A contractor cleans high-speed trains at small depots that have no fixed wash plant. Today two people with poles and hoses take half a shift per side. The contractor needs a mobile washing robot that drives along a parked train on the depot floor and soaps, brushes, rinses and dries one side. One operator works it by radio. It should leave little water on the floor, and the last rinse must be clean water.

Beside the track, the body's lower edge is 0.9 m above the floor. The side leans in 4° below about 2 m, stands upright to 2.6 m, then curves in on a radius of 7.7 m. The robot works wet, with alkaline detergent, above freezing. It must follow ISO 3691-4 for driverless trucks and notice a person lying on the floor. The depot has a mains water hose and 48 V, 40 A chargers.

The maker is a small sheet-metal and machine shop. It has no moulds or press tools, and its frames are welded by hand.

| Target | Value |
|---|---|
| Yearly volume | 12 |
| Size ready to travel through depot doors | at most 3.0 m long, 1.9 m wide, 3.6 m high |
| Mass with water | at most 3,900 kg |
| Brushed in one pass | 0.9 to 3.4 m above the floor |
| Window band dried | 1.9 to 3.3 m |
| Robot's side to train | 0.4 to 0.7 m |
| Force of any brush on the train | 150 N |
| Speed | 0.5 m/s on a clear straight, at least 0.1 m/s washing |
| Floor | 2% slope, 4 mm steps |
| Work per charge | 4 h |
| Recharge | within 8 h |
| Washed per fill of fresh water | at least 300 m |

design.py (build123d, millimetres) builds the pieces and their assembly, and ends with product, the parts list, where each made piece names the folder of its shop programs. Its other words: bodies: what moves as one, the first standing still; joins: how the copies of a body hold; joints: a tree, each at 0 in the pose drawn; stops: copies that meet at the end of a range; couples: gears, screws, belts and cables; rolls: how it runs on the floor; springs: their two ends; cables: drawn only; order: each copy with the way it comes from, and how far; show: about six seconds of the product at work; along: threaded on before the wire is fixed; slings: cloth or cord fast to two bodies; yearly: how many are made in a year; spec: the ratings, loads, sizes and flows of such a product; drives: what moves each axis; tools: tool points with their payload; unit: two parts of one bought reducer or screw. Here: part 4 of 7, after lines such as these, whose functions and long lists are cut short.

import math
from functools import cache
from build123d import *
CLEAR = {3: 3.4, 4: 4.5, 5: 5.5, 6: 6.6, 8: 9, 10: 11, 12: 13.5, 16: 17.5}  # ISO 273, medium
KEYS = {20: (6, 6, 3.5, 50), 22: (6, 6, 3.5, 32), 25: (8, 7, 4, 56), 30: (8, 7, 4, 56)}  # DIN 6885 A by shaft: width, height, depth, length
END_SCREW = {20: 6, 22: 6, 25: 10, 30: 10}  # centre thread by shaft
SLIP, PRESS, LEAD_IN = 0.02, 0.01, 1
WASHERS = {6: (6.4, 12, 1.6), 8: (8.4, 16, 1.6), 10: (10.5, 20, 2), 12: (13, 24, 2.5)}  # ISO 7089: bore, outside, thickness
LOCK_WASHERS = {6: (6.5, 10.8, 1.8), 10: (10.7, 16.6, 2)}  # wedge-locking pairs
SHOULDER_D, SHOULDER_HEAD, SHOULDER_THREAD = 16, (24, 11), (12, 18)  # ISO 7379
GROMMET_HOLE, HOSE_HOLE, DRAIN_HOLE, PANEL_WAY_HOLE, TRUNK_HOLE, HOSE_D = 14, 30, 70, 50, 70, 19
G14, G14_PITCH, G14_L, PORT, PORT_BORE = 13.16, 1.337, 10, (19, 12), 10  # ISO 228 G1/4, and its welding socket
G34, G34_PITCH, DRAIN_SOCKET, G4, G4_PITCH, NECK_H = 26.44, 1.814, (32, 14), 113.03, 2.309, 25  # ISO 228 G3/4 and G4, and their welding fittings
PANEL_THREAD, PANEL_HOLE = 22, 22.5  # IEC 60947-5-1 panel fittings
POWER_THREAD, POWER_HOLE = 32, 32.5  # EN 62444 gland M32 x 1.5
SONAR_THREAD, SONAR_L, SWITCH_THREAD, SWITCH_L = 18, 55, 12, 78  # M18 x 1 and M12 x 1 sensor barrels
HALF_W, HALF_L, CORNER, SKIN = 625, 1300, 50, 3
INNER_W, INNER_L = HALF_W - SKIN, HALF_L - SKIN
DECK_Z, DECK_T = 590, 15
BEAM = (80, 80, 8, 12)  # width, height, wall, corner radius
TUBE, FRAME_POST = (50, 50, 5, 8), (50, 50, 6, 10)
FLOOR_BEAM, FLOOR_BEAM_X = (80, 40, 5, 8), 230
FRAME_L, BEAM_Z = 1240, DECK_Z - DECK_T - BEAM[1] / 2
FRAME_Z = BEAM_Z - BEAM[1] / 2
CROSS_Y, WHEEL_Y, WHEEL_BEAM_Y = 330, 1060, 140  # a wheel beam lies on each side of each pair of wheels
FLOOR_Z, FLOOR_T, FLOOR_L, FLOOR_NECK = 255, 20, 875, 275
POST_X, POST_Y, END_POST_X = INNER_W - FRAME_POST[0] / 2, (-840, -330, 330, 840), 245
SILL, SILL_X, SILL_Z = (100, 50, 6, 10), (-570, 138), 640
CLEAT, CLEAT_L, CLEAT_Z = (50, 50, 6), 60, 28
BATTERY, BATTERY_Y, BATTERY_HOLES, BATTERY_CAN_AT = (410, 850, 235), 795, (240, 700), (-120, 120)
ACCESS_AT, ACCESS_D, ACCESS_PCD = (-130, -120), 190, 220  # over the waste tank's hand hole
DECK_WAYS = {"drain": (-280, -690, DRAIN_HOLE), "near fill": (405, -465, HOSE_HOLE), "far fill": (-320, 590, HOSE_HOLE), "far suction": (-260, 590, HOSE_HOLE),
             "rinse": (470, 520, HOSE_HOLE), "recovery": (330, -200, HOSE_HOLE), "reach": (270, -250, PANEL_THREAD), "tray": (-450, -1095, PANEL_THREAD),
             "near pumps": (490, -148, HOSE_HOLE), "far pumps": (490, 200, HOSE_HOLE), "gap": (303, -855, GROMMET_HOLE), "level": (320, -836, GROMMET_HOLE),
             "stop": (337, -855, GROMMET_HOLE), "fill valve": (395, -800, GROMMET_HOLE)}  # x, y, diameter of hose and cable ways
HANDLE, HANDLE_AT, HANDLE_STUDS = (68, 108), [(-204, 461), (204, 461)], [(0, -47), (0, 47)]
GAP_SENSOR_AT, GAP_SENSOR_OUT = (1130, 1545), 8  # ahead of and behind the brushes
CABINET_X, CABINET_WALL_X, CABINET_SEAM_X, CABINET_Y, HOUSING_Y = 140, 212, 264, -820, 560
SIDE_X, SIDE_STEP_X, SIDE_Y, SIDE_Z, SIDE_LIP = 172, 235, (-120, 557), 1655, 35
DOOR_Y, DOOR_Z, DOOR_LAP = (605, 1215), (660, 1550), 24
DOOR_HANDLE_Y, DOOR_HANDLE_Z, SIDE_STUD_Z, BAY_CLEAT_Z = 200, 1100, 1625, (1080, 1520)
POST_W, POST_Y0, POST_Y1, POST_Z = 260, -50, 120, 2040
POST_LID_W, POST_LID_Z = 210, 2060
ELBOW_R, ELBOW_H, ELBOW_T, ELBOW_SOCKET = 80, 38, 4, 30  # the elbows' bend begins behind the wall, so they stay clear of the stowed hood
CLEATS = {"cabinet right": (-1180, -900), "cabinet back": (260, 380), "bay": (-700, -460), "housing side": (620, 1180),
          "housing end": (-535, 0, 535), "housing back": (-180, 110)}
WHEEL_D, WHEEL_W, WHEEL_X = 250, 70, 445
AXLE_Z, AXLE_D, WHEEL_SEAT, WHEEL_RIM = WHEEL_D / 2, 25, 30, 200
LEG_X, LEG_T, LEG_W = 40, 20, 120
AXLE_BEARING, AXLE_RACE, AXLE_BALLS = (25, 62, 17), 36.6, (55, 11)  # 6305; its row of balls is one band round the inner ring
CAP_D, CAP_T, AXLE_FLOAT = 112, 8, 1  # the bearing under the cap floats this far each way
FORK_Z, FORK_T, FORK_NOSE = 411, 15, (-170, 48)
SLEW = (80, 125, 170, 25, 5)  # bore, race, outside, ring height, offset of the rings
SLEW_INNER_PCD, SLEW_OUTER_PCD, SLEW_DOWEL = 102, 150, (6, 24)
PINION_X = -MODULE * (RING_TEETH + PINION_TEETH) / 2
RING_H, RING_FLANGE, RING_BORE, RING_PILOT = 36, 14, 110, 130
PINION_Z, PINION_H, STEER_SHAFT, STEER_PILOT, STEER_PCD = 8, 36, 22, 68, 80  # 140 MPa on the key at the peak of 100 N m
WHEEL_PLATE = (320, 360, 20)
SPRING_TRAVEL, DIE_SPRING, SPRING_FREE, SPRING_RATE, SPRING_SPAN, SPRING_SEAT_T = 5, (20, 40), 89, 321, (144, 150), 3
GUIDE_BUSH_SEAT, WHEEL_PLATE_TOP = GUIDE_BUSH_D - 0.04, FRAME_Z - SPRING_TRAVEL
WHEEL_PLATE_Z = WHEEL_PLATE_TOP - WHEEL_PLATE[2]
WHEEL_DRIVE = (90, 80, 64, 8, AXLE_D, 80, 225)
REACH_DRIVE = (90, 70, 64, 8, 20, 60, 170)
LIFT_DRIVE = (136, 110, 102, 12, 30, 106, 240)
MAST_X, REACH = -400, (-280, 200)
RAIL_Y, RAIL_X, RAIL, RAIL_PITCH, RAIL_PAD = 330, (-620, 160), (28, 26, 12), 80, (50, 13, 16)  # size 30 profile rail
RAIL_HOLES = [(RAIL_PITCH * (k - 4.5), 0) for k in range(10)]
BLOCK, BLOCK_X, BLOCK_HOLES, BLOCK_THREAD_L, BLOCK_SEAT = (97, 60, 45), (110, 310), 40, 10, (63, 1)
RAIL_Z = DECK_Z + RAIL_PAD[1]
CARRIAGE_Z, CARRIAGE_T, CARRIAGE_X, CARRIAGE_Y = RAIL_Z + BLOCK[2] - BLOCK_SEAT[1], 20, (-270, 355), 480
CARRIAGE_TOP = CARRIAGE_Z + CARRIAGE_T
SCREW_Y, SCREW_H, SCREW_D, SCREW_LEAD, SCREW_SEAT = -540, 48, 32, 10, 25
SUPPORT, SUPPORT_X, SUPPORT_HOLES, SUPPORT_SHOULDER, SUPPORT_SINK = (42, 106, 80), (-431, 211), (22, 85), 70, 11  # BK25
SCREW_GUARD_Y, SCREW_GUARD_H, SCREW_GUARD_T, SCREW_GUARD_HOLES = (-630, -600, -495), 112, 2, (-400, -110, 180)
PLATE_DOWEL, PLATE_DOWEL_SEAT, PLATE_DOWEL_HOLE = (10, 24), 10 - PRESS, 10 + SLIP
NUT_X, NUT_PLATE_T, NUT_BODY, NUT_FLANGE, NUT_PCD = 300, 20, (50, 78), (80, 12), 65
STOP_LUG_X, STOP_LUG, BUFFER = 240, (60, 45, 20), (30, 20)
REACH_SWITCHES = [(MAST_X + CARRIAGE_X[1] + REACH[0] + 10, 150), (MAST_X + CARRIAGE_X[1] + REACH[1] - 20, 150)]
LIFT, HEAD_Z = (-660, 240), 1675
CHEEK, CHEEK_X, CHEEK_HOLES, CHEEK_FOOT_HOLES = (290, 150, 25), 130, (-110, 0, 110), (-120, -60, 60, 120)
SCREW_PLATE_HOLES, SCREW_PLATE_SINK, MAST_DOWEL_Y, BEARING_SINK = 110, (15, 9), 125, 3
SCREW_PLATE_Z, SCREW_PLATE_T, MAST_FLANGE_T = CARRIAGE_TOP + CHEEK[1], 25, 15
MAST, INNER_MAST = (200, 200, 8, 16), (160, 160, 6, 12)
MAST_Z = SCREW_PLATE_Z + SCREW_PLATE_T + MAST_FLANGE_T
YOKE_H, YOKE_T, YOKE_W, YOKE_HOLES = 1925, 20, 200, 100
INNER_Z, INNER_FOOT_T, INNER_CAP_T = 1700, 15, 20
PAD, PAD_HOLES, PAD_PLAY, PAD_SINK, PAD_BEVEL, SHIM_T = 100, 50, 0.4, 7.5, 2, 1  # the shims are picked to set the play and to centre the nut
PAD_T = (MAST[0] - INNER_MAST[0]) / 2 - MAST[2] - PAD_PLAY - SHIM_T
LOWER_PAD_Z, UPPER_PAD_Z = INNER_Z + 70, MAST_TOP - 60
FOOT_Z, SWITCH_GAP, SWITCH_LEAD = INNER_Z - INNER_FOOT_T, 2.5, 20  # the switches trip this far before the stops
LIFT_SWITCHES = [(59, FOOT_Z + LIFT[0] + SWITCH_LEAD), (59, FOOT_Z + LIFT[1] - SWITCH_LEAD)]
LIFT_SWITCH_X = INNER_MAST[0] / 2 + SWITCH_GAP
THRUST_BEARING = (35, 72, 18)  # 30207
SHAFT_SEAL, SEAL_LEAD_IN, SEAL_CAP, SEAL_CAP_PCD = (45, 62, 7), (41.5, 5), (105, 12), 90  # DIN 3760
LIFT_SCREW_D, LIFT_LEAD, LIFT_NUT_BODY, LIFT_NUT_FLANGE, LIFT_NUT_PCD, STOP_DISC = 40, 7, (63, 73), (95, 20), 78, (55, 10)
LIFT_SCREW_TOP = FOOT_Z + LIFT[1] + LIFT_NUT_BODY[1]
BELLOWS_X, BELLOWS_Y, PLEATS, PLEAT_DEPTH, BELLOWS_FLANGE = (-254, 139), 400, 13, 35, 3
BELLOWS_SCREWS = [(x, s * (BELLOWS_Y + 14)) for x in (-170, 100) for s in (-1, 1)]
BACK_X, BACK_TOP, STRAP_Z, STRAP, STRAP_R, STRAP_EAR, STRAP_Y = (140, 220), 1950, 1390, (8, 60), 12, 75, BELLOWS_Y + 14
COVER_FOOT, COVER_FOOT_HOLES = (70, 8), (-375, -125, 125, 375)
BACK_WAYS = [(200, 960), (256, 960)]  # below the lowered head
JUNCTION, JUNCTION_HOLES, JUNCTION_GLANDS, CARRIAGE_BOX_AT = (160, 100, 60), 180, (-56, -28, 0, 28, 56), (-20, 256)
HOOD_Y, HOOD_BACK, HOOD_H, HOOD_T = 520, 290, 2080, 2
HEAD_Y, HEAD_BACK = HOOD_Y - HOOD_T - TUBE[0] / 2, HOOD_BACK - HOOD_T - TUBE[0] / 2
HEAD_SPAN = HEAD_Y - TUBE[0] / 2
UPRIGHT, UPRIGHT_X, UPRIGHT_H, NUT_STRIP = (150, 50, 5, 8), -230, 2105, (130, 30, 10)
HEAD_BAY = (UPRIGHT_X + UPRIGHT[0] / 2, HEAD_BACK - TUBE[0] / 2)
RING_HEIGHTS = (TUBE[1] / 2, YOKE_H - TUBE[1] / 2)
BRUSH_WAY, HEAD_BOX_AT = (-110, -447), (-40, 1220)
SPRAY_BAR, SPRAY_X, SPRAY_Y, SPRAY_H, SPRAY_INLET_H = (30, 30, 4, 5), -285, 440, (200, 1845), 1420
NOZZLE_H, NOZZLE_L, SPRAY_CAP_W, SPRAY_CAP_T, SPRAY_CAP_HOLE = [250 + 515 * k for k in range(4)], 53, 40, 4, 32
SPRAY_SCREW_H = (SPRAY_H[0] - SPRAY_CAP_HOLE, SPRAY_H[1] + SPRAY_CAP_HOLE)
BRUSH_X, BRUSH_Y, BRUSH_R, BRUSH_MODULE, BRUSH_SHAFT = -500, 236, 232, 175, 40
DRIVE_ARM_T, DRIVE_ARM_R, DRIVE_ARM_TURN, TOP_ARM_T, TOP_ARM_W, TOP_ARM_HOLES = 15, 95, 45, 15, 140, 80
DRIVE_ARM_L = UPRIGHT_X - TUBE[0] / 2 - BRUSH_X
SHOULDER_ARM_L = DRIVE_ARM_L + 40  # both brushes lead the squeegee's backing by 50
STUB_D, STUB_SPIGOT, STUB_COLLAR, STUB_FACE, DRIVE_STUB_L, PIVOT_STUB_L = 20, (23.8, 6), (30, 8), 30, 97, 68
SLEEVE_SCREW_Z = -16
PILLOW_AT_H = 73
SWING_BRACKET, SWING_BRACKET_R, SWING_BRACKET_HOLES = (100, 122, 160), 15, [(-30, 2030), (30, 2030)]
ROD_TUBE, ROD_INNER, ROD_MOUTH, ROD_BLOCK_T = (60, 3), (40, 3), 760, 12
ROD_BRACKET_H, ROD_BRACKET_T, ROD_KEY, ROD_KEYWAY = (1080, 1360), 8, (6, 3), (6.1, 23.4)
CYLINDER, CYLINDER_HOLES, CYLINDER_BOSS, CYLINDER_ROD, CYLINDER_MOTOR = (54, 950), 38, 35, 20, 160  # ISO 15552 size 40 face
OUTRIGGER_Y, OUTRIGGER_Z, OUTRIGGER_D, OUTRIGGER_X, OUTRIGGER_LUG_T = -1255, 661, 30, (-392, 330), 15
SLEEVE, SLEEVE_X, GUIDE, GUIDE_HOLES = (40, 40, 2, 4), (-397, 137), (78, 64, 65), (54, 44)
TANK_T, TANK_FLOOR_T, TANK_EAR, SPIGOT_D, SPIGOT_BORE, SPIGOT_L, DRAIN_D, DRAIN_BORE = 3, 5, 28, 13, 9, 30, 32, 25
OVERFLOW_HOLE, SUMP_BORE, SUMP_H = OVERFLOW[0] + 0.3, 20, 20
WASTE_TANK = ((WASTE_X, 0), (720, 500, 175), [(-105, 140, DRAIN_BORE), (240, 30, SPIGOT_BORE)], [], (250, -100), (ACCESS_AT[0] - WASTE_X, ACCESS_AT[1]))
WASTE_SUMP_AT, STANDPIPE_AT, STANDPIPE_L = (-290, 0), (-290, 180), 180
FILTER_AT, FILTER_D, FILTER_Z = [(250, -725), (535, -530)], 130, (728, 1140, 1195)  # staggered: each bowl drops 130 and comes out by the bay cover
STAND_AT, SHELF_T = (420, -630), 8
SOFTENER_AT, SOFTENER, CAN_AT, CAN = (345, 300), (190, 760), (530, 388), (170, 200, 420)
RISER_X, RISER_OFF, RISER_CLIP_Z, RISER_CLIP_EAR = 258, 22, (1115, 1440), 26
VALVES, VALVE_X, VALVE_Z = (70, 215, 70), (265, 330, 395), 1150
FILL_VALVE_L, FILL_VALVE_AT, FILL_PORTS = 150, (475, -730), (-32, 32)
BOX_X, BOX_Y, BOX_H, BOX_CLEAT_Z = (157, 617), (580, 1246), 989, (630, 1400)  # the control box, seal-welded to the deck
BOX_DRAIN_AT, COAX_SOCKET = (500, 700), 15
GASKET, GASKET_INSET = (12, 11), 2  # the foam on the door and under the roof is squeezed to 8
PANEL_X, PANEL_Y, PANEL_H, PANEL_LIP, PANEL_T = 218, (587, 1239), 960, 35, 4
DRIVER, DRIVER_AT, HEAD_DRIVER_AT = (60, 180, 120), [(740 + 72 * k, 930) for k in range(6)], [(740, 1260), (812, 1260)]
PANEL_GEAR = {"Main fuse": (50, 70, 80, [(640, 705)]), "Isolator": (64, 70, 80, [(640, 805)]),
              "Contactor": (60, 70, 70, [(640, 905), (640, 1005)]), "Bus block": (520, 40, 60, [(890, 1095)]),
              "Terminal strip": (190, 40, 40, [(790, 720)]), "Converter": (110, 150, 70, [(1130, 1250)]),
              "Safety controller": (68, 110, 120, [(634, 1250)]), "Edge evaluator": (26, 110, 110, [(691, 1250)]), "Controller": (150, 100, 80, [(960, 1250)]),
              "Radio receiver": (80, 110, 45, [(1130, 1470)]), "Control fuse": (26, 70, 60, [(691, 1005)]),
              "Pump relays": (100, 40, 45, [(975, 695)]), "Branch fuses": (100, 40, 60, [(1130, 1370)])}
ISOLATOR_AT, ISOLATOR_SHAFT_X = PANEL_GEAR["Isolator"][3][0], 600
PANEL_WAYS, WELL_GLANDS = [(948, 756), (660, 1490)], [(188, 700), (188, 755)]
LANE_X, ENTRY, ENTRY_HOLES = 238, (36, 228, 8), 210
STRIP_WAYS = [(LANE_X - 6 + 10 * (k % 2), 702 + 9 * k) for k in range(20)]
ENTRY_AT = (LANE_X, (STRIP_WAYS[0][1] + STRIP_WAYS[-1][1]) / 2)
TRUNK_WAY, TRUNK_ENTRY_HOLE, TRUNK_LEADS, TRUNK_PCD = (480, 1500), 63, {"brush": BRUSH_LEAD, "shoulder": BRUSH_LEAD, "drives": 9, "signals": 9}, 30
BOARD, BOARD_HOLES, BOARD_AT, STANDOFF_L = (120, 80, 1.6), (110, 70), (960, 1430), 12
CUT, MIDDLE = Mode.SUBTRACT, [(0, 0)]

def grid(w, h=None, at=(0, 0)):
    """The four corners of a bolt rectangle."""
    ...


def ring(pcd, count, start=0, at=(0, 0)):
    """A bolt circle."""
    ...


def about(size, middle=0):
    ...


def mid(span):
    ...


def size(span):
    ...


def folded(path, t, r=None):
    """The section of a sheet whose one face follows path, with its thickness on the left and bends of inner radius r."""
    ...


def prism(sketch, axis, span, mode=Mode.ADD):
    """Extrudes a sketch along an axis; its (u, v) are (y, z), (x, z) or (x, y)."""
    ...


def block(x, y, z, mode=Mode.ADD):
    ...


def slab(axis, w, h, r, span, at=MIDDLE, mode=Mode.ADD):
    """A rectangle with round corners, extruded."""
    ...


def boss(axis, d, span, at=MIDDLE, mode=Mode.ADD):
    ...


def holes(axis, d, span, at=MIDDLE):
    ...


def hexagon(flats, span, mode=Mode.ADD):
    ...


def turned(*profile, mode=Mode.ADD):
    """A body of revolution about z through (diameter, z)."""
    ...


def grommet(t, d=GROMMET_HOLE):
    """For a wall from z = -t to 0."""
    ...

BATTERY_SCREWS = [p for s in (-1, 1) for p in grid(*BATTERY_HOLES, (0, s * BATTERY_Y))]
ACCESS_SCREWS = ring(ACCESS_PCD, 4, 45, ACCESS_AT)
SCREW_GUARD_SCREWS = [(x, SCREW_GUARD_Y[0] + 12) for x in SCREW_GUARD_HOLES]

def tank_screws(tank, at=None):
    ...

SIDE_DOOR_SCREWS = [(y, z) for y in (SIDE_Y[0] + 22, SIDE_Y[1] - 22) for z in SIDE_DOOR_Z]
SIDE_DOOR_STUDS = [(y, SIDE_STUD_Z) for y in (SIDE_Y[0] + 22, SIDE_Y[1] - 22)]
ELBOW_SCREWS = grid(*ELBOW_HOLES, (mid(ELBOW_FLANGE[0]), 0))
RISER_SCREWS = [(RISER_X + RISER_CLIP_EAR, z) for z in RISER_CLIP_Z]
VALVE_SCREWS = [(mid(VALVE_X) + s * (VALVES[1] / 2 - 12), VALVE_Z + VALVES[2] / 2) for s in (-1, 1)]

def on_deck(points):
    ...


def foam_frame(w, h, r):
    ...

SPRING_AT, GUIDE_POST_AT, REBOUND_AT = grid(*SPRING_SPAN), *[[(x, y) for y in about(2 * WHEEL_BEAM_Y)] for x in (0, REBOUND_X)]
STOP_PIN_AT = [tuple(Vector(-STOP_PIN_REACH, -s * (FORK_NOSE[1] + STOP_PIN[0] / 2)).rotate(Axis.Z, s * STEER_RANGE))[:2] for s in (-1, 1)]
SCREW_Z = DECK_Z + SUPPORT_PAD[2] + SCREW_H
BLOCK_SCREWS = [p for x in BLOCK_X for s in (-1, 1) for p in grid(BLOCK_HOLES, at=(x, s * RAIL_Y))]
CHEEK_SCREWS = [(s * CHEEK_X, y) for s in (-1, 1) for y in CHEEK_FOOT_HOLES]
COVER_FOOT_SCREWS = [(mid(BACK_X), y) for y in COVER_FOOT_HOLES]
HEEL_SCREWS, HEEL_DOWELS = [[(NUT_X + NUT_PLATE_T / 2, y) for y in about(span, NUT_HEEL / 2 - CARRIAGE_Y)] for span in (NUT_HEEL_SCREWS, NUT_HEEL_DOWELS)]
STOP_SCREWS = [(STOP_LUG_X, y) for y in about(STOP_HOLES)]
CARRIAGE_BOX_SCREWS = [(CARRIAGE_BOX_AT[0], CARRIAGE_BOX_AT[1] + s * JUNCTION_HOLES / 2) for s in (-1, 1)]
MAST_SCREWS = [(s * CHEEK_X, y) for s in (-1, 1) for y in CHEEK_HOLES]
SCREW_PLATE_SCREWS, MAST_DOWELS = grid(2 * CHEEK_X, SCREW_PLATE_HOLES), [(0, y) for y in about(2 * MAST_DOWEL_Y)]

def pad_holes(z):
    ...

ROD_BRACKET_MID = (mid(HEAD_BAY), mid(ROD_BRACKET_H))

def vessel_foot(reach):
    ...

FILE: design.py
@cache
def make_softener():
    d, h = SOFTENER
    with BuildPart() as part:
        turned((0, 0), (d, 0), (d, h - 150), (d - 30, h - 105), (90, h - 75), (90, h - 65), (120, h - 65), (120, h - 20), (0, h - 20))
        boss("z", SPIGOT_D, (h - 20, h), [(0, -30), (0, 30)])
        vessel_foot(d / 2)
    return part.part


@cache
def make_detergent_can():
    w, l, h = CAN
    with BuildPart() as part:
        slab("z", w, l, 25, (0, h - 50))
        fillet(part.faces().sort_by(Axis.Z)[-1].edges(), 20)
        boss("z", 60, (h - 50, h - 20))
        boss("z", SPIGOT_D, (h - 20, h))
        vessel_foot(l / 2)
    return part.part


@cache
def make_pipe_clip():
    """It stands on z = 0, and holds a hose along y."""
    with BuildPart() as part:
        block((-10, RISER_CLIP_EAR + 9), about(20), (0, 4))
        block(about(20), about(20), (4, RISER_OFF))
        boss("y", HOSE_D + 9, about(20), [(0, RISER_OFF)])
        holes("y", HOSE_D + 0.5, about(20), [(0, RISER_OFF)])
        block(about(HOSE_D - 4), about(20), (RISER_OFF, RISER_OFF + HOSE_D), CUT)
        holes("z", CLEAR[6], (0, 4), [(RISER_CLIP_EAR, 0)])
    return part.part


def manifold(length, inlets, outlets, screw):
    """On a wall at x = 0, with its inlets below, and a solenoid in front of each outlet."""
    depth, _, h = VALVES
    with BuildPart() as part:
        block((0, 9), about(length), about(40))
        block((0, depth), about(length - 50), about(h - 30))
        boss("z", SPIGOT_D, (-h / 2, 0), [(depth / 2, y) for y in inlets])
        boss("z", SPIGOT_D, (0, h / 2), [(depth / 2, y) for y in outlets])
        slab("x", 36, 36, 5, (depth, depth + 50), [(y, 0) for y in outlets])
        holes("x", CLEAR[screw], (0, 9), [(y, 0) for y in about(length - 24)])
    return part.part


@cache
def make_valve_block():
    ports = [x - mid(VALVE_X) for x in VALVE_X]
    return manifold(VALVES[1], ports, ports, 6)


@cache
def make_fill_valve():
    return manifold(FILL_VALVE_L, [0], FILL_PORTS, 5)


# ---------------------------------------------------------------- control panel; its gear stands on z = 0, with y up
def gear_holes(w, h, at=(0, 0)):
    return [(at[0] + s * (w / 2 + 8), at[1]) if w > 70 else (at[0] + s * (w / 2 - 8), at[1] + s * (h / 2 + 8)) for s in (-1, 1)]


PANEL_SCREWS = [p for at in DRIVER_AT + HEAD_DRIVER_AT for p in gear_holes(*DRIVER[:2], at)]
PANEL_SCREWS += [p for w, h, _, spots in PANEL_GEAR.values() for at in spots for p in gear_holes(w, h, at)]
PANEL_FIXINGS = [(y, z) for y in (BOX_Y[0] + SKIN + CLEAT_Z, BOX_Y[1] - SKIN - CLEAT_Z) for z in BOX_CLEAT_Z]


@cache
def make_control_box_back():
    (x0, x1), (y0, y1) = BOX_X, BOX_Y
    with BuildPart() as part:
        prism(folded([(x0, y1), (x0, y0), (x1 - SKIN, y0)], SKIN), "z", (0, BOX_H))
        for d, at in zip((POWER_HOLE, PANEL_HOLE, TRUNK_ENTRY_HOLE), (*WELL_GLANDS, TRUNK_WAY)):
            holes("y", d, (y0, y0 + SKIN), on_deck([at]))
        holes("x", PANEL_HOLE, (x0, x0 + SKIN), on_deck(PANEL_WAYS[1:]))
    return part.part


@cache
def make_control_box_front():
    (x0, x1), (y0, y1), rim = BOX_X, BOX_Y, 2 * (GASKET_INSET + GASKET[0] + 1)
    with BuildPart() as part:
        prism(folded([(x1, y0), (x1, y1), (x0 + SKIN, y1)], SKIN), "z", (0, BOX_H))
        slab("x", size(DOOR_Y) - rim, size(DOOR_Z) - rim, 8, (x1 - SKIN, x1), on_deck([(mid(DOOR_Y), mid(DOOR_Z))]), CUT)
    return part.part


@cache
def make_box_seal():
    """Stuck under the housing's roof, it comes down on the control box's top edge."""
    return foam_frame(*[size(span) + GASKET[0] - SKIN for span in (BOX_X, BOX_Y)], 1)


@cache
def make_box_drain():
    """Screwed into the deck from below, it ends just under the control box's floor."""
    with BuildPart() as part:
        hexagon(27, (0, 10))
        boss("z", PANEL_THREAD, (-14, 0))
        holes("z", 12, (-14, 7))
        holes("y", 3, about(27), [(0, 5)])
    return part.part


@cache
def make_lead_entry():
    w, l, t = ENTRY
    with BuildPart() as part:
        slab("z", w, l, 6, (0, t))
        holes("z", 7, (0, t), [(x - ENTRY_AT[0], y - ENTRY_AT[1]) for x, y in STRIP_WAYS])
        holes("z", CLEAR[6], (0, t), [(0, y) for y in about(ENTRY_HOLES)])
    return part.part


@cache
def make_trunk_entry():
    with BuildPart() as part:
        add(grommet(SKIN, TRUNK_ENTRY_HOLE))
        boss("z", TRUNK_ENTRY_HOLE - 4, (-SKIN, 0))
        for d, at in zip((*TRUNK_LEADS.values(), 8), ring(TRUNK_PCD, 4, 45) + MIDDLE):
            holes("z", d, (-SKIN, 0), [at])
    return part.part


@cache
def make_control_panel():
    y, shift = size(PANEL_Y) / 2, lambda points: [(u - mid(PANEL_Y), z - DECK_Z) for u, z in points]
    with BuildPart() as part:
        prism(folded([(PANEL_LIP, y), (-PANEL_T, y), (-PANEL_T, -y), (PANEL_LIP, -y)], PANEL_T), "z", (0, PANEL_H))
        holes("x", 4, (-PANEL_T, 0), shift(PANEL_SCREWS))
        holes("x", 3, (-PANEL_T, 0), shift(grid(*BOARD_HOLES, BOARD_AT)))
        holes("x", CLEAR[6], (-PANEL_T, 0), shift(PANEL_FIXINGS))
        holes("x", PANEL_WAY_HOLE, (-PANEL_T, 0), shift(PANEL_WAYS))
    return part.part


def gear_case(w, h, depth):
    slab("z", w, h, 3, (0, depth))
    slab("z", 15, 20, 3, (0, 3), [(u - math.copysign(2, u) * (w > 70), v - math.copysign(2, v) * (w <= 70)) for u, v in gear_holes(w, h)])
    holes("z", CLEAR[4], (0, 3), gear_holes(w, h))


def panel_gear(name):
    """A case with a raised front and a row of terminals above and below it."""
    w, h, depth, _ = PANEL_GEAR[name]
    with BuildPart() as part:
        gear_case(w, h, depth - 12)
        slab("z", w, h / 2, 3, (depth - 12, depth))
        count = max(w // 24, 2)
        holes("z", 6, (depth - 16, depth - 12), [((k + 0.5) * w / count - w / 2, s * 0.38 * h) for k in range(count) for s in (-1, 1)])
    return part.part


@cache
def make_servo_driver():
    w, h, depth = DRIVER
    with BuildPart() as part:
        gear_case(w, h, depth)
        for k in range(7):
            block((w / 2 - 12, w / 2), about(h), about(8, 16 + 14 * k), CUT)
        slab("z", 22, 60, 2, (depth, depth + 6), [(-10, 30)])
    return part.part


@cache
def make_main_fuse():
    return panel_gear("Main fuse")


@cache
def make_control_fuse():
    return panel_gear("Control fuse")


@cache
def make_pump_relays():
    return panel_gear("Pump relays")


@cache
def make_isolator():
    with BuildPart() as part:
        w, h, depth, _ = PANEL_GEAR["Isolator"]
        gear_case(w, h, depth)
        boss("z", 44, (depth, depth + 8))
        boss("z", 8, (depth + 8, ISOLATOR_SHAFT_X - PANEL_X))
        boss("y", 3, about(20), [(0, ISOLATOR_SHAFT_X - PANEL_X - 5)])
    return part.part


@cache
def make_contactor():
    return panel_gear("Contactor")


@cache
def make_bus_block():
    return panel_gear("Bus block")


@cache
def make_terminal_strip():
    return panel_gear("Terminal strip")


@cache
def make_converter():
    return panel_gear("Converter")


@cache
def make_branch_fuses():
    return panel_gear("Branch fuses")


@cache
def make_safety_controller():
    return panel_gear("Safety controller")


@cache
def make_edge_evaluator():
    return panel_gear("Edge evaluator")


@cache
def make_controller():
    return panel_gear("Controller")


@cache
def make_radio_receiver():
    w, h, depth, _ = PANEL_GEAR["Radio receiver"]
    with BuildPart() as part:
        gear_case(w, h, depth)
        boss("z", 12, (depth, depth + COAX_SOCKET))  # TNC socket for the aerial's lead
    return part.part


@cache
def make_standoff():
    with BuildPart() as part:
        hexagon(5.5, (0, STANDOFF_L))
        boss("z", 3, (-3, 0))
        holes("z", 3, (STANDOFF_L - 7, STANDOFF_L))
    return part.part


@cache
def make_interface_board():
    w, h, t = BOARD
    with BuildPart() as part:
        block(about(w), about(h), (0, t))
        holes("z", 3.2, (0, t), grid(*BOARD_HOLES))
    return part.part


# ---------------------------------------------------------------- places, joins and the order of assembly
places, bodies, joins = {}, {"chassis": []}, []
WAYS = {"+x": (1, 0, 0), "-x": (-1, 0, 0), "+y": (0, 1, 0), "-y": (0, -1, 0), "+z": (0, 0, 1), "-z": (0, 0, -1)}
SIDES = (-1, 1)
GROUND, CARRIAGE, HEAD = Pos(), Pos(MAST_X, 0, 0), Pos(MAST_X, 0, HEAD_Z)
NEAR, FAR = Pos(0, -HALF_L, 0), Pos(0, HALF_L, 0) * Rot(0, 0, 180)
FLIP, ROUND = Rot(180, 0, 0), Rot(0, 0, 180)


def seat(at, way, x=None):
    """A frame with z along way; on an upright face its y points up."""
    z = Vector(WAYS[way])
    return Location(Plane(at, x_dir=WAYS.get(x, x) or (Vector(0, 0, 1).cross(z) if way[1] != "z" else (1, 0, 0)), z_dir=z))


def on(frame, way, level, points):
    """Seats on the face of a frame that looks along way."""
    spot = {"x": lambda u, v: (level, u, v), "y": lambda u, v: (u, level, v), "z": lambda u, v: (u, v, level)}[way[1]]
    return [frame * seat(spot(*p), way) for p in points]


def toward(side, axis):
    return ("-" if side < 0 else "+") + axis


def along(frame, way="+z"):
    return [round(v, 6) + 0.0 for v in (frame * Pos(*WAYS[way])).position - frame.position]


def fit(name, body, *spots):
    """Places copies of a piece on a body, and gives their names."""
    first = len(places.setdefault(name, []))
    places[name] += spots
    copies = [f"{name}-{first + k + 1}" for k in range(len(spots))]
    bodies.setdefault(body, []).extend(copies)
    return copies


def put(copies, way=None, travel=0):
    return [{"put": copies, **({"from": list(WAYS[way]) if isinstance(way, str) else way, "travel": travel} if way else {})}]


def push(name, body, spots, travel, sense="+z"):
    """Each copy comes in along its own axis."""
    steps = {}
    for copy, spot in zip(fit(name, body, *spots), spots):
        steps.setdefault(tuple(along(spot, sense)), []).append(copy)
    return [step for way, copies in steps.items() for step in put(copies, list(way), travel)]


def screws(d, length, body, spots, kind="Cap screw"):
    return push(f"{kind} M{d}x{length}", body, spots, length + 2)


def buttons(d, length, body, spots):
    return screws(d, length, body, spots, "Button screw")


def washered(d, length, body, spots, kind="Cap screw"):
    return push(f"Washer M{d}", body, spots, 8) + screws(d, length, body, [spot * Pos(0, 0, WASHERS[d][2]) for spot in spots], kind)


def lock_nuts(d, body, spots):
    return push(f"Lock nut M{d}", body, spots, 2 * d)


def shoulder_screws(length, body, spots):
    return push(f"Shoulder screw {SHOULDER_D}x{length}", body, [spot * Pos(0, 0, length) for spot in spots], length + SHOULDER_THREAD[1] + 2)


def snapped(name, body, spots, wall, travel=16):
    """Grommets and vents, whose inner lip snaps through the wall."""
    steps = push(name, body, spots, travel)
    join([copy for step in steps for copy in step["put"]], wall, "snap")
    return steps


def clinched(body, spots, sheet):
    steps = push("Clinch nut", body, spots, 8)
    join([copy for step in steps for copy in step["put"]], sheet, "press")
    return steps


def studded(spots, sheet):
    steps = push("Door stud", "chassis", spots, 16, "-z")
    join([copy for step in steps for copy in step["put"]], sheet, "press")
    return steps


def singly(steps):
    return [{**step, "put": [copy]} for step in steps for copy in step["put"]]


def guided(copies, *moves):
    """Straight moves, from the copies' place outward."""
    return [{"put": copies, "path": [list(move) for move in moves]}]


def group(name, steps, way, travel):
    return [{"group": name, "steps": steps}, *put(["@" + name], way, travel)]


def join(copies, others, how):
    joins.extend([a, b, how] for a in copies for b in others)


def weld(copies, others, way, travel):
    """MIG on mild steel, TIG on stainless steel, aluminium and the cabinets' seams."""
    join(copies, others, "weld")
    return put(copies, way, travel)


def panel_fitting(name, body, spots, t):
    return push(name, body, spots, 30) + push("Panel nut", body, [s * FLIP * Pos(0, 0, t) for s in spots], 26)


def well_glands(body, spots, *way_out):
    """For the thick and the thin cable of the well."""
    steps = push("Power gland", body, spots[:1], 20) + led_in(push("Power gland nut", body, [spots[0] * FLIP * Pos(0, 0, SKIN)], 14), *way_out)
    return steps + panel_fitting("Cable gland", body, spots[1:], SKIN)


def elbow_nuts(body, frame, sheet, t):
    return clinched(body, on(frame, "-z", -t, ELBOW_SCREWS), sheet)


def conduit_elbow(body, frame):
    return push("Conduit elbow", body, [frame], 20) + buttons(6, 12, body, on(frame, "+z", ELBOW_T, ELBOW_SCREWS))


def handles(spots, t):
    return push("Recessed handle", "chassis", spots, 25) + push("Lock nut M4", "chassis", [n for spot in spots for n in on(spot, "-z", -t, HANDLE_STUDS)], 10)


def gap_sensor(wall):
    steps = push("Gap sensor", "chassis", [wall * Pos(0, 0, GAP_SENSOR_OUT)], SONAR_L)
    return steps + push("Sensor nut", "chassis", [wall, wall * FLIP * Pos(0, 0, SKIN)], SONAR_L)


def keyed(d, body, frame, z):
    return push(f"Key {'x'.join(map(str, KEYS[d][:2]))}x{KEYS[d][3]}", body, [frame * Pos(d / 2 - KEYS[d][2], 0, z)], 10, "+x")


def end_screw(d, body, frame):
    """Wedge-locking washers hold it, whichever way the shaft turns."""
    return push(f"Lock washer M{d}", body, [frame], 6) + screws(d, {6: 16, 10: 25}[d], body, [frame * Pos(0, 0, LOCK_WASHERS[d][2])])


def end_disc(d, body, frame):
    small = END_SCREW[d] == 6
    return push("Small shaft disc" if small else "Shaft disc", body, [frame], 20) + end_screw(END_SCREW[d], body, frame * Pos(0, 0, 4 if small else 5))


def ported(body, spots, bar):
    """Sockets welded on a bar, and the seats on their ends."""
    return weld(fit("Port socket", body, *spots), bar, "-x", 10), [spot * Pos(0, 0, PORT[1]) for spot in spots]


def led_in(steps, *moves):
    """The same steps, with further moves on the way out."""
    return [step for old in steps for step in guided(old["put"], [old["travel"] * v for v in old["from"]], *moves)]


def geared(name, drive, fixed, moving, frame, length, shaft=None, neck=0):
    """A gearmotor goes on its keyed shaft and is bolted through its corners."""
    unit = fit(f"{name} gearmotor", fixed, frame) + fit(f"{name} drive sleeve", moving, shaft or frame)
    return put(unit, along(frame), drive[1] + neck + 2) + singly(screws(drive[3], length, fixed, on(frame, "+z", drive[1], grid(drive[2]))))


def locked(unit, body, frame):
    """The set screw of a bearing insert."""
    d = unit[9]
    return screws(d, d, body, on(frame, "+x", (unit[4] - SLIP) / 2 + d, [(0, unit[8] - d / 2 - 1)]), "Set screw")


def sleeve_screw(body, frame):
    return screws(6, 6, body, on(frame, "-x", -(STUB_D - SLIP) / 2 - 6, [(0, SLEEVE_SCREW_Z)]), "Set screw")


def wall_cleat(heel, side):
    """A cleat that stands out from a wall toward +y or -y, with its tapped leg facing +x."""
    return seat(heel, toward(side, "y"), toward(-side, "z"))


def build_frame():
    c, under = "chassis", FRAME_Z - FLOOR_Z
    deck = fit("Deck", c, Pos(0, 0, DECK_Z - DECK_T))
    sides = fit("Side beam", c, *[Rot(0, 0, 90 - 90 * s) * Pos(INNER_W - BEAM[0] / 2, 0, BEAM_Z) for s in SIDES])
    crosses = fit("Cross beam", c, *[Pos(0, s * CROSS_Y, BEAM_Z) for s in SIDES])
    beams = fit("Wheel beam", c, *[Pos(0, y, BEAM_Z) for s in SIDES for y in about(2 * WHEEL_BEAM_Y, s * WHEEL_Y)])
    steps = put(sides) + weld(crosses + beams, sides, "-z", BEAM[1]) + weld(deck, sides + crosses + beams, "+z", 20)
    posts = []
    for s in SIDES:
        side_posts = fit("Frame post", c, *[Pos(s * POST_X, y, FLOOR_Z) * Rot(0, 0, 90 - 90 * s) for y in POST_Y])
        end_posts = fit("Frame post", c, *[Pos(x * END_POST_X, s * (WHEEL_Y + WHEEL_BEAM_Y), FLOOR_Z) for x in SIDES])
        steps += weld(side_posts, [sides[s > 0]], "-z", under) + weld(end_posts, [beams[0 if s < 0 else -1]], "-z", under)
        posts += side_posts + end_posts
    floor = fit("Floor", c, Pos(0, 0, FLOOR_Z - FLOOR_T))
    steps += weld(floor, posts, "-z", 20)
    steps += weld(fit("Floor beam", c, *[Pos(s * FLOOR_BEAM_X, 0, FLOOR_Z - FLOOR_T - FLOOR_BEAM[1] / 2) for s in SIDES]), floor, "-z", 50)
    sill = fit("Sill", c, Pos(mid(SILL_X), SILL[0] / 2 - INNER_L, DECK_Z + SILL[1] / 2))
    cleats = [(INNER_W, y, 90) for y in CLEATS["cabinet right"] + CLEATS["bay"]] + [(x, CABINET_Y - SKIN, 180) for x in CLEATS["cabinet back"]]
    cleats += [(-INNER_W, y, -90) for y in CLEATS["housing side"]] + [(x, INNER_L, 180) for x in CLEATS["housing end"]]
    cleats += [(x, HOUSING_Y + SKIN, 0) for x in CLEATS["housing back"]]
    standing = sill + fit("Cleat", c, *[Pos(x, y, DECK_Z) * Rot(0, 0, turn) for x, y, turn in cleats])
    standing += fit("Rail pad", c, *[Pos(mid(RAIL_X), s * RAIL_Y, DECK_Z) for s in SIDES]) + fit("Reach bracket", c, BALL_SCREW)
    standing += fit("Stop lug", c, *[seat((x, 0, DECK_Z), "+x") for x in DECK_STOPS]) + fit("Support pad", c, *[Pos(x, SCREW_Y, DECK_Z) for x in SUPPORT_X])
    steps += weld(standing, deck, "+z", 100) + weld(fit("Outrigger sleeve", c, Pos(SLEEVE_X[0], OUTRIGGER_Y, SILL_Z + SLEEVE[1] / 2)), sill, "+z", 50)
    stand = fit("Filter stand", c, Pos(*STAND_AT, DECK_Z))
    steps += weld(stand, deck, "+z", 200) + weld(fit("Filter shelf", c, Pos(0, 0, FILTER_Z[2])), stand, "+z", 20)
    cabinet, roof = fit("Side cabinet", c, Pos(0, 0, DECK_Z)), fit("Side roof", c, Pos(0, 0, SIDE_Z - SKIN))
    post = Pos(SIDE_X + POST_W / 2, (POST_Y0 + POST_Y1) / 2, SIDE_Z)
    left, right = fit("Post left", c, post), fit("Post right", c, post * ROUND)
    lid, cap = fit("Post lid", c, Pos(SIDE_X + POST_LID_W / 2, SIDE_Y[0], SIDE_Z)), fit("Post cap", c, post * Pos(0, 0, POST_Z - SKIN - SIDE_Z))
    nuts = on(GROUND, "-x", INNER_W - SKIN, SIDE_DOOR_SCREWS) + on(GROUND, "+y", SIDE_Y[0] + SKIN, RISER_SCREWS) + on(GROUND, "-y", SIDE_Y[0], VALVE_SCREWS)
    join(cabinet, deck, "weld")
    steps += group("side cabinet", put(cabinet) + singly(clinched(c, nuts, cabinet) + studded(on(GROUND, "+x", INNER_W, SIDE_DOOR_STUDS), cabinet)), "+z", 100)
    join(left, roof, "weld")
    steps += weld(roof, cabinet, "+z", 20) + group("post left", put(left) + elbow_nuts(c, POST_ELBOW, left, SKIN), "+z", 20)
    steps += weld(right, roof + left, "+z", 400) + weld(fit("Cleat", c, *[wall_cleat((INNER_W, SIDE_Y[0], z), -1) for z in BAY_CLEAT_Z]), cabinet, "-y", 20)
    steps += weld(cap, left + right, "+z", 20) + weld(lid, roof + right, "-y", 80)
    steps += weld(fit("Post lid cap", c, Pos(SIDE_X + POST_LID_W / 2, SIDE_Y[0], POST_LID_Z)), lid, "+z", 40)
    back, front = fit("Control box back", c, Pos(0, 0, DECK_Z)), fit("Control box front", c, Pos(0, 0, DECK_Z))
    steps += weld(back, deck, "+z", 20) + weld(front, deck + back, "+z", BOX_H)
    for s, y, wall in zip(SIDES, BOX_Y, (back, front)):
        steps += singly(weld(fit("Cleat", c, *[wall_cleat((PANEL_X - PANEL_T, y - s * SKIN, z), -s) for z in BOX_CLEAT_Z]), wall, "+x", 60))
    for beam, at in zip(beams, places["Wheel beam"]):
        bushes = fit("Guide bush", c, *[at * Pos(s * WHEEL_X, 0, -BEAM[1] / 2) for s in SIDES])
        join(bushes, [beam], "press")
        steps += put(bushes, "-z", BEAM[1] + 5)
    for name, hole in (("Deck grommet", HOSE_HOLE), ("Lead grommet", GROMMET_HOLE), ("Drain grommet", DRAIN_HOLE)):
        steps += singly(snapped(name, c, on(GROUND, "+z", DECK_Z, [(x, y) for x, y, d in DECK_WAYS.values() if d == hole]), deck))
    return steps


def build_wheel_module(k, frame):
    mount, fork, wheel, pinion = f"mount {k}", f"fork {k}", f"wheel {k}", f"pinion {k}"
    axle, top = frame * seat((0, 0, AXLE_Z), "+x", "+z"), frame * Pos(0, 0, FORK_Z + FORK_T)
    out, back, steer = LEG_X + LEG_T, axle * FLIP, frame * Pos(PINION_X, 0, FORK_Z)
    plate, shaft = fit("Fork plate", fork, frame * Pos(0, 0, FORK_Z)), fit("Axle", wheel, axle)
    steps = put(plate) + weld(fit("Fork leg", fork, axle * Pos(0, 0, LEG_X), back * Pos(0, 0, LEG_X)), plate, "-z", 50)
    steps += weld(fit("Pinion guard", fork, top), plate, "+z", 10)
    steps += put(fit("Wheel", wheel, axle) + fit("Tyre", wheel, axle), "-z", 200)
    steps += group(f"axle {k}", put(shaft) + keyed(WHEEL_SEAT, wheel, axle, 0), along(back), 205)
    steps += push("Axle spacer", wheel, [axle * Pos(0, 0, WHEEL_W / 2)], 110)
    for side, gap in ((axle, 0), (back, AXLE_FLOAT)):
        spot = side * Pos(0, 0, out + gap - AXLE_BEARING[2])
        inner = fit("Axle bearing inner", wheel, spot)
        steps += put(inner + fit("Axle bearing outer", fork, spot), along(side), 100)
        join(inner, shaft, "press")
    steps += push("Axle cap", fork, [back * Pos(0, 0, out)], 10) + screws(8, 25, fork, on(back, "+z", out + CAP_T, grid(WHEEL_DRIVE[2])))
    steps += keyed(AXLE_D, wheel, axle, out + WHEEL_DRIVE[1] / 2) + geared("Wheel", WHEEL_DRIVE, fork, wheel, axle * Pos(0, 0, out), 100)
    steps += end_disc(AXLE_D, wheel, axle * Pos(0, 0, out + WHEEL_DRIVE[1]))
    steps += put(fit("Steering gearmotor", fork, steer) + fit("Steering shaft", pinion, steer * ROUND), "-z", 50)
    steps += screws(6, 25, fork, on(steer, "+z", FORK_T, ring(STEER_PCD, 4, 45))) + keyed(STEER_SHAFT, pinion, steer * ROUND, PINION_Z + PINION_H / 2)
    dowels = fit("Ring dowel", fork, *on(top, "+z", -SLEW_DOWEL[1] / 2, ring(SLEW_INNER_PCD, 2)))
    join(dowels, plate, "press")
    steps += put(dowels, "+z", 15) + put(fit("Slewing ring inner", fork, top) + fit("Slewing ring outer", mount, top * Pos(0, 0, SLEW[4])), "+z", 40)
    steps += screws(8, 30, fork, on(top, "+z", SLEW[3] - 9, ring(SLEW_INNER_PCD, 6, 30)))
    steps += push("Ring gear", mount, [frame * Pos(0, 0, WHEEL_PLATE_Z - RING_H)], 40)
    steps += push("Steering pinion", pinion, [steer * ROUND * Pos(0, 0, PINION_Z)], 50) + end_disc(STEER_SHAFT, pinion, steer * Pos(0, 0, PINION_Z + PINION_H))
    carrier = fit("Wheel plate", mount, frame * Pos(0, 0, WHEEL_PLATE_Z))
    pins = fit("Guide post", mount, *on(frame, "+z", WHEEL_PLATE_TOP, GUIDE_POST_AT)) + fit("Spring seat", mount, *on(frame, "+z", WHEEL_PLATE_TOP, SPRING_AT))
    welded = put(carrier) + weld(pins, carrier, "+z", 15) + weld(fit("Stop pin", mount, *on(frame, "-z", WHEEL_PLATE_Z, STOP_PIN_AT)), carrier, "-z", 15)
    steps += group(f"wheel plate {k}", welded, "+z", 70) + screws(8, 50, mount, on(frame, "+z", WHEEL_PLATE_TOP, ring(SLEW_OUTER_PCD, 6, 30)))
    steps += push("Wheel spring", mount, on(frame, "+z", WHEEL_PLATE_TOP + SPRING_SEAT_T, SPRING_AT), 80)
    return group(f"wheel module {k}", steps, "-z", 580) + singly(shoulder_screws(WHEEL_PLATE[2] + 2 * SPRING_TRAVEL, "chassis", on(frame, "-z", FRAME_Z, REBOUND_AT)))


def build_tank(name, tank, z, sensor="Ultrasonic head"):
    c, (w, l, h), frame = "chassis", tank[1], Pos(*tank[0], z + TANK_FLOOR_T)
    floor, front, back = fit(f"{name} floor", c, Pos(*tank[0], z)), fit(f"{name} front", c, frame), fit(f"{name} back", c, frame)
    lid, neck = fit(f"{name} lid", c, frame * Pos(0, 0, h)), frame * Pos(*tank[5], h + TANK_T)
    steps = put(floor) + weld(front, floor, "+z", 20) + weld(back, floor + front, "+z", h) + weld(lid, front + back, "+z", 20) + weld(fit("Tank neck", c, neck), lid, "+z", 20)
    fittings, valves = {SPIGOT_BORE: "Spigot", DRAIN_BORE: "Drain spigot", OVERFLOW_HOLE: "Overflow pipe", SUMP_BORE: "Drain socket"}, []
    for side, wall, ports in ((-1, front, tank[2]), (1, back, tank[3])):
        for x, high, bore in ports:
            port = frame * seat((x, side * l / 2, high), toward(side, "y"))
            steps += weld(fit(fittings[bore], c, port), wall, toward(side, "y"), 60)
            valves += [port * Pos(0, 0, DRAIN_SOCKET[1])] * (bore == SUMP_BORE)
    if tank is WASTE_TANK:
        outlets = fit("Drain socket", c, WASTE_SUMP) + fit("Standpipe", c, frame * Pos(*STANDPIPE_AT, -TANK_FLOOR_T - DRAIN_SOCKET[1]))
        steps += weld(outlets, floor, "-z", STANDPIPE_L)
    steps += push("Drain valve", c, valves, 14) + push("Tank cap", c, [neck * Pos(0, 0, NECK_H)], 20)
    steps += push(sensor, c, on(frame, "-z", h - 12, [tank[4]]), 20, "-z") + push("Sensor nut", c, on(frame, "+z", h + TANK_T, [tank[4]]), SONAR_L)
    return [{"group": name.lower(), "steps": steps}]


def build_underfloor():
    c, under = "chassis", FLOOR_Z - FLOOR_T
    steps = build_tank("Waste tank", WASTE_TANK, FLOOR_Z, "Level head") + guided(["@waste tank"], (0, 0, DRAIN_SOCKET[1] + 1), (-850, 0, 0))
    steps += push("Drain valve", c, [WASTE_SUMP * Pos(0, 0, DRAIN_SOCKET[1])], 14) + screws(8, 40, c, on(GROUND, "-z", under, tank_screws(WASTE_TANK)))
    steps += singly(lock_nuts(8, c, on(GROUND, "+z", FLOOR_Z + TANK_FLOOR_T, tank_screws(WASTE_TANK))))
    steps += push("Battery", c, [Rot(0, 0, turn) * Pos(0, BATTERY_Y, FLOOR_Z) for turn in (180, 0)], 950, "+y")
    return steps + screws(10, 40, c, on(GROUND, "-z", under, BATTERY_SCREWS))

def build_slide():
    c, car, screw, steps = "chassis", "carriage", "reach screw", []
    steps += put(fit("Access cover", c, Pos(*ACCESS_AT, DECK_Z)), "+z", 20) + buttons(6, 12, c, on(GROUND, "+z", DECK_Z + SKIN, ACCESS_SCREWS))
    steps += singly(push("Cable gland", c, on(GROUND, "+z", DECK_Z, [DECK_WAYS[name][:2] for name in ("reach", "tray")]), 20))
    steps += push("Limit switch", c, on(GROUND, "+z", CARRIAGE_Z - 3, REACH_SWITCHES), SWITCH_L + 2)
    steps += push("Switch nut", c, on(GROUND, "+z", DECK_Z, REACH_SWITCHES), SWITCH_L)
    for s, x in zip(SIDES, DECK_STOPS):
        steps += push("Buffer", c, on(GROUND, toward(-s, "x"), x - s * STOP_LUG[2] / 2, [(0, (DECK_Z + CARRIAGE_Z) / 2)]), 20)
        rail = Pos(mid(RAIL_X), s * RAIL_Y, RAIL_Z)
        steps += put(fit("Reach rail", c, rail), "+z", 30) + screws(8, 25, c, on(rail, "+z", RAIL[1] - RAIL[2], RAIL_HOLES))
        steps += put(fit("Reach block", car, *[CARRIAGE * Pos(u, s * RAIL_Y, RAIL_Z) for u in BLOCK_X]), "-x", 600)
    plate, cover = fit("Carriage plate", car, CARRIAGE * Pos(0, 0, CARRIAGE_Z)), fit("Mast cover", car, CARRIAGE * Pos(BACK_X[1], 0, CARRIAGE_TOP))
    nut_seat = CARRIAGE * seat((NUT_X, SCREW_Y, SCREW_Z), "+x")
    heel, dowels = fit("Nut plate", car, nut_seat), fit("Plate dowel", car, *on(CARRIAGE, "+z", CARRIAGE_Z - PLATE_DOWEL[1] / 2, HEEL_DOWELS))
    join(dowels, heel, "press")
    bolted = put(plate) + put(fit("Mast cheek", car, *[CARRIAGE * seat((s * CHEEK_X, 0, CARRIAGE_TOP), "+x") for s in SIDES]), "+z", 30)
    bolted += screws(12, 40, car, on(CARRIAGE, "-z", CARRIAGE_Z, CHEEK_SCREWS)) + group("nut plate", put(heel) + put(dowels, "+z", 15), "-z", 50)
    bolted += put(fit("Carriage stop", car, CARRIAGE * seat((STOP_LUG_X, 0, CARRIAGE_Z), "+x", "-y")), "-z", 20)
    bolted += screws(10, 35, car, on(CARRIAGE, "+z", CARRIAGE_TOP, HEEL_SCREWS + STOP_SCREWS))
    steps += group("carriage", bolted, "+z", 100) + washered(8, 30, car, on(CARRIAGE, "+z", CARRIAGE_TOP, BLOCK_SCREWS))
    welded = put(cover) + weld(fit("Cover foot", car, CARRIAGE * Pos(0, 0, CARRIAGE_TOP)), cover, "-z", 20)
    welded += weld(fit("Cover strap", car, CARRIAGE * Pos(BACK_X[1], 0, STRAP_Z)), cover, "+x", 20)
    steps += group("mast cover", welded, "+z", 200) + screws(8, 25, car, on(CARRIAGE, "+z", CARRIAGE_TOP + COVER_FOOT[1], COVER_FOOT_SCREWS))

    def support(x, way):
        bearing = fit("Screw support ring", screw, seat((x, SCREW_Y, SCREW_Z), "+x"))
        join(bearing, ["Ball screw-1"], "press")  # the unit's own lock nut also draws it against the shoulder
        steps = put(fit("Screw support", c, Pos(x, SCREW_Y, SCREW_Z)) + bearing, way, 90)
        return steps + screws(10, 70, c, on(GROUND, "+z", SCREW_Z - SCREW_H + SUPPORT_SHOULDER - SUPPORT_SINK, grid(*SUPPORT_HOLES, (x, SCREW_Y))))

    steps += support(SUPPORT_X[1], "+z") + put(fit("Ball screw", screw, BALL_SCREW) + fit("Ball nut", car, nut_seat), "-x", 950)
    steps += screws(8, 30, car, on(nut_seat, "-z", -NUT_FLANGE[1], ring(NUT_PCD, 4, 45))) + support(SUPPORT_X[0], "-x")
    steps += keyed(REACH_DRIVE[4], screw, BALL_SCREW, REACH_DRIVE[1] / 2) + led_in(geared("Reach", REACH_DRIVE, c, screw, BALL_SCREW, 80), (0, 0, 150), (-270, 0, 0), (0, 0, 2000))
    steps += end_disc(REACH_DRIVE[4], screw, BALL_SCREW * Pos(0, 0, REACH_DRIVE[1]))
    return steps + put(fit("Screw guard", c, Pos(0, 0, DECK_Z)), "+z", 120) + buttons(6, 10, c, on(GROUND, "+z", DECK_Z + SCREW_GUARD_T, SCREW_GUARD_SCREWS))


def build_mast():
    car, screw, foot = "carriage", "lift screw", CARRIAGE * Pos(0, 0, FOOT_Z)
    faces = lambda reach, z: [CARRIAGE * Rot(0, 0, turn) * seat((reach, 0, z), "+x") for turn in (0, 90, 180, 270)]
    on_pads = lambda pads, level: [spot for pad in pads for spot in on(pad, "+z", level, pad_holes(0))]
    bearing = CARRIAGE * Pos(0, 0, SCREW_PLATE_Z + SCREW_PLATE_T - BEARING_SINK - THRUST_BEARING[2])
    plate, cup, cone = fit("Screw plate", car, CARRIAGE * Pos(0, 0, SCREW_PLATE_Z)), fit("Thrust bearing cup", car, bearing), fit("Thrust bearing cone", screw, bearing)
    lead = fit("Lift screw", screw, LIFT_SCREW)
    join(cup, plate, "press")
    join(cone, lead, "press")
    top = CARRIAGE * Pos(0, 0, SCREW_PLATE_Z + SCREW_PLATE_T)
    cap, seal = fit("Seal cap", car, top), fit("Shaft seal", car, top * Pos(0, 0, SEAL_CAP[1] - SHAFT_SEAL[2] - 1))
    join(seal, cap, "press")
    dowels = fit("Plate dowel", car, *on(top, "+z", -PLATE_DOWEL[1] / 2, MAST_DOWELS))
    join(dowels, plate, "press")
    drive = put(plate) + put(dowels, "+z", 15) + put(cup + cone, "+z", 25)
    drive += put(cap, "+z", 10) + put(seal, "+z", 10) + screws(5, 20, car, on(top, "+z", SEAL_CAP[1], ring(SEAL_CAP_PCD, 4)))
    drive += put(lead + fit("Lift nut", "head", foot), "+z", 155) + keyed(LIFT_DRIVE[4], screw, LIFT_SCREW, LIFT_DRIVE[1] / 2)
    drive += geared("Lift", LIFT_DRIVE, car, screw, LIFT_SCREW, 130) + end_disc(LIFT_DRIVE[4], screw, LIFT_SCREW * Pos(0, 0, LIFT_DRIVE[1]))
    drive += push("Stop disc", screw, [CARRIAGE * Pos(0, 0, LIFT_SCREW_TOP)], 10) + end_screw(10, screw, CARRIAGE * Pos(0, 0, LIFT_SCREW_TOP + STOP_DISC[1]))
    steps = group("lift drive", drive, "+z", 200) + screws(8, 30, car, on(top, "+z", -SCREW_PLATE_SINK[1], SCREW_PLATE_SCREWS))
    tube, pads = fit("Inner mast", "head", CARRIAGE * Pos(0, 0, INNER_Z)), faces(INNER_MAST[0] / 2 + SHIM_T, LOWER_PAD_Z)
    inner = put(tube) + weld(fit("Inner mast foot", "head", foot), tube, "-z", 20) + weld(fit("Inner mast cap", "head", HEAD * Pos(0, 0, YOKE_H - INNER_CAP_T)), tube, "+z", 20)
    inner += push("Pad shim", "head", faces(INNER_MAST[0] / 2, LOWER_PAD_Z), 15) + push("Lower pad", "head", pads, 15)
    inner += washered(6, 12, "head", on_pads(pads, PAD_T - PAD_SINK), "Button screw")
    steps += group("inner mast", inner, "+z", 400) + screws(8, 35, "head", on(foot, "-z", -LIFT_NUT_FLANGE[1], ring(LIFT_NUT_PCD, 4, 45)))
    mast, bore = fit("Mast", car, CARRIAGE * Pos(0, 0, MAST_Z)), MAST[0] / 2 - MAST[2]
    outer = put(mast) + weld(fit("Mast flange", car, CARRIAGE * Pos(0, 0, MAST_Z - MAST_FLANGE_T)), mast, "-z", 20)
    outer += push("Limit switch", car, on(CARRIAGE, "-x", LIFT_SWITCH_X, LIFT_SWITCHES), 25, "-z") + push("Switch nut", car, on(CARRIAGE, "+x", MAST[0] / 2, LIFT_SWITCHES), SWITCH_L)
    steps += group("mast", outer, "+z", 2800)
    steps += screws(12, 60, car, on(CARRIAGE, "+z", MAST_Z, MAST_SCREWS))
    pads = faces(bore - SHIM_T - PAD_T, UPPER_PAD_Z)
    steps += put(fit("Upper pad", car, *pads), "+z", 150) + put(fit("Pad shim", car, *faces(bore - SHIM_T, UPPER_PAD_Z)), "+z", 150)
    steps += buttons(4, 18, car, on_pads(pads, PAD_T + SHIM_T + MAST[2]))
    steps += push("Junction box", car, [CARRIAGE_BOX], 70) + buttons(6, 16, car, on(CARRIAGE, "+z", CARRIAGE_TOP + 4, CARRIAGE_BOX_SCREWS))
    steps += well_glands(car, on(CARRIAGE, "+x", BACK_X[1], BACK_WAYS))
    steps += put(fit("Bellows", car, CARRIAGE * Pos(0, 0, CARRIAGE_TOP)), "-x", 450)
    return steps + buttons(6, 12, car, on(CARRIAGE, "+z", CARRIAGE_TOP + BELLOWS_FLANGE, BELLOWS_SCREWS))


def build_head():
    h, at = "head", lambda *p: HEAD * Pos(*p)
    fronts = fit("Near upright", h, at(UPRIGHT_X, -HEAD_Y, 0)) + fit("Far upright", h, at(UPRIGHT_X, HEAD_Y, 0))
    backs = fit("Back post", h, *[at(HEAD_BACK, s * HEAD_Y, 0) for s in SIDES])
    steps, low = put(fronts + backs), []
    for high, way in ((PILLOW_AT_H, "-z"), (SWING_BRACKET_HOLES[0][1], "+z")):
        steps += weld(fit("Nut strip", h, *on(HEAD, "+y", HOOD_T + UPRIGHT[2] - HOOD_Y, [(UPRIGHT_X, high)])), fronts[:1], way, 110)
    for s, front, back, name in zip(SIDES, fronts, backs, ("Near rod bracket", "Far rod bracket")):
        rails = fit("Side rail", h, *[at(mid(HEAD_BAY), s * HEAD_Y, z) for z in RING_HEIGHTS])
        bracket = fit(name, h, at(ROD_BRACKET_MID[0], s * (HOOD_Y - HOOD_T - ROD_BRACKET_T / 2) - ROD_BRACKET_T / 2, ROD_BRACKET_MID[1]))
        steps += weld(rails + bracket, [front, back], toward(s, "y"), 60)
        low += rails[:1]
    front, top = fit("Front rail", h, at(UPRIGHT_X, 0, RING_HEIGHTS[0])), fit("Front rail", h, at(UPRIGHT_X, 0, RING_HEIGHTS[1]))
    rear = fit("Back rail", h, *[at(HEAD_BACK, 0, z) for z in RING_HEIGHTS])
    steps += weld(front + top, fronts, "-x", 110) + weld(rear, backs, "+x", 60) + weld(fit("Yoke", h, at(0, 0, YOKE_H)), top + rear[1:], "+z", 30)
    steps += weld(fit("Top pad", h, at(UPRIGHT_X, -BRUSH_Y, YOKE_H)), top, "+z", 20)
    leaning = fit("Front rail", h, SHOULDER * Pos(SHOULDER_ARM_L + TUBE[0] / 2, -BRUSH_Y, RING_HEIGHTS[0]))
    steps += weld(leaning, fronts, "-x", 130)
    for name, frame, reach, rail in (("Drive arm", UPPER_ARM, DRIVE_ARM_L, front), ("Shoulder arm", SHOULDER, SHOULDER_ARM_L, leaning)):
        arm, gussets = fit(name, h, frame), [frame * Pos(reach, s * (DRIVE_ARM_R - 14), DRIVE_ARM_T) for s in SIDES]
        steps += weld(arm, rail, along(frame, "-x"), 30) + weld(fit("Arm gusset", h, *gussets), arm + rail, along(frame), 40)
    tube = fit("Rod tube", h, ROD * Pos(0, 0, HOOD_T - HOOD_Y))
    steps += weld(tube, ["Near rod bracket-1", "Far rod bracket-1"], "+y", 1100) + weld(fit("Rod block", h, ROD * Pos(0, 0, ROD_MOUTH)), tube, "+y", 20)
    plate = fit("Bellows plate", h, HEAD)
    join(plate, low + front + rear[:1], "weld")
    steps += group("bellows plate", put(plate) + clinched(h, on(HEAD, "+z", 0, BELLOWS_SCREWS), plate), "-z", 20)
    for s, frame in zip(SIDES, SPRAYS):
        bar, turn = fit("Spray bar", h, frame * Pos(0, 0, SPRAY_H[0])), Rot(0, 0, 90 - 90 * s)
        spray = put(bar) + weld(fit("Spray cap", h, at(SPRAY_X, s * SPRAY_Y, SPRAY_H[0]) * turn * Rot(0, 180, 0)), bar, "-z", 20)
        spray += weld(fit("Spray cap", h, at(SPRAY_X, s * SPRAY_Y, SPRAY_H[1]) * turn), bar, "+z", 20)
        spray += weld(fit("Spigot", h, *on(frame, "+x", SPRAY_BAR[0] / 2, [(0, SPRAY_INLET_H)])), bar, "+x", 20)
        sockets, ports = ported(h, on(frame, "-x", -SPRAY_BAR[0] / 2, [(0, z) for z in NOZZLE_H]), bar)
        spray += sockets + push("Spray nozzle", h, ports, 12)
        steps += group("near spray bar" if s < 0 else "far spray bar", spray, "-x", 100)
        steps += buttons(5, 10, h, on(HEAD, toward(-s, "y"), s * (HEAD_SPAN - SPRAY_CAP_T), [(SPRAY_X, z) for z in SPRAY_SCREW_H]))
    steps += push("Power gland", h, on(HEAD, "+z", 0, [BRUSH_WAY]), 20) + push("Power gland nut", h, on(HEAD, "-z", -SKIN, [BRUSH_WAY]), 14)
    steps += push("Junction box", h, [HEAD_BOX], 70) + buttons(6, 10, h, on(HEAD_BOX, "+z", 4, [(s * JUNCTION_HOLES / 2, 0) for s in SIDES]))
    steps += put(fit("Foam cylinder", h, FOAM_CYLINDER) + fit("Foam cylinder rod", "foam rod", FOAM_CYLINDER), "-y", 1320)
    steps += screws(6, 25, h, on(FOAM_CYLINDER, "+z", ROD_BLOCK_T, grid(CYLINDER_HOLES)))
    steps = group("head", steps, "+z", 2000) + screws(12, 40, h, on(HEAD, "+z", YOKE_H + YOKE_T, grid(YOKE_HOLES)))
    return steps + buttons(6, 10, h, on(HEAD, "-z", -SKIN - BELLOWS_FLANGE, BELLOWS_SCREWS))
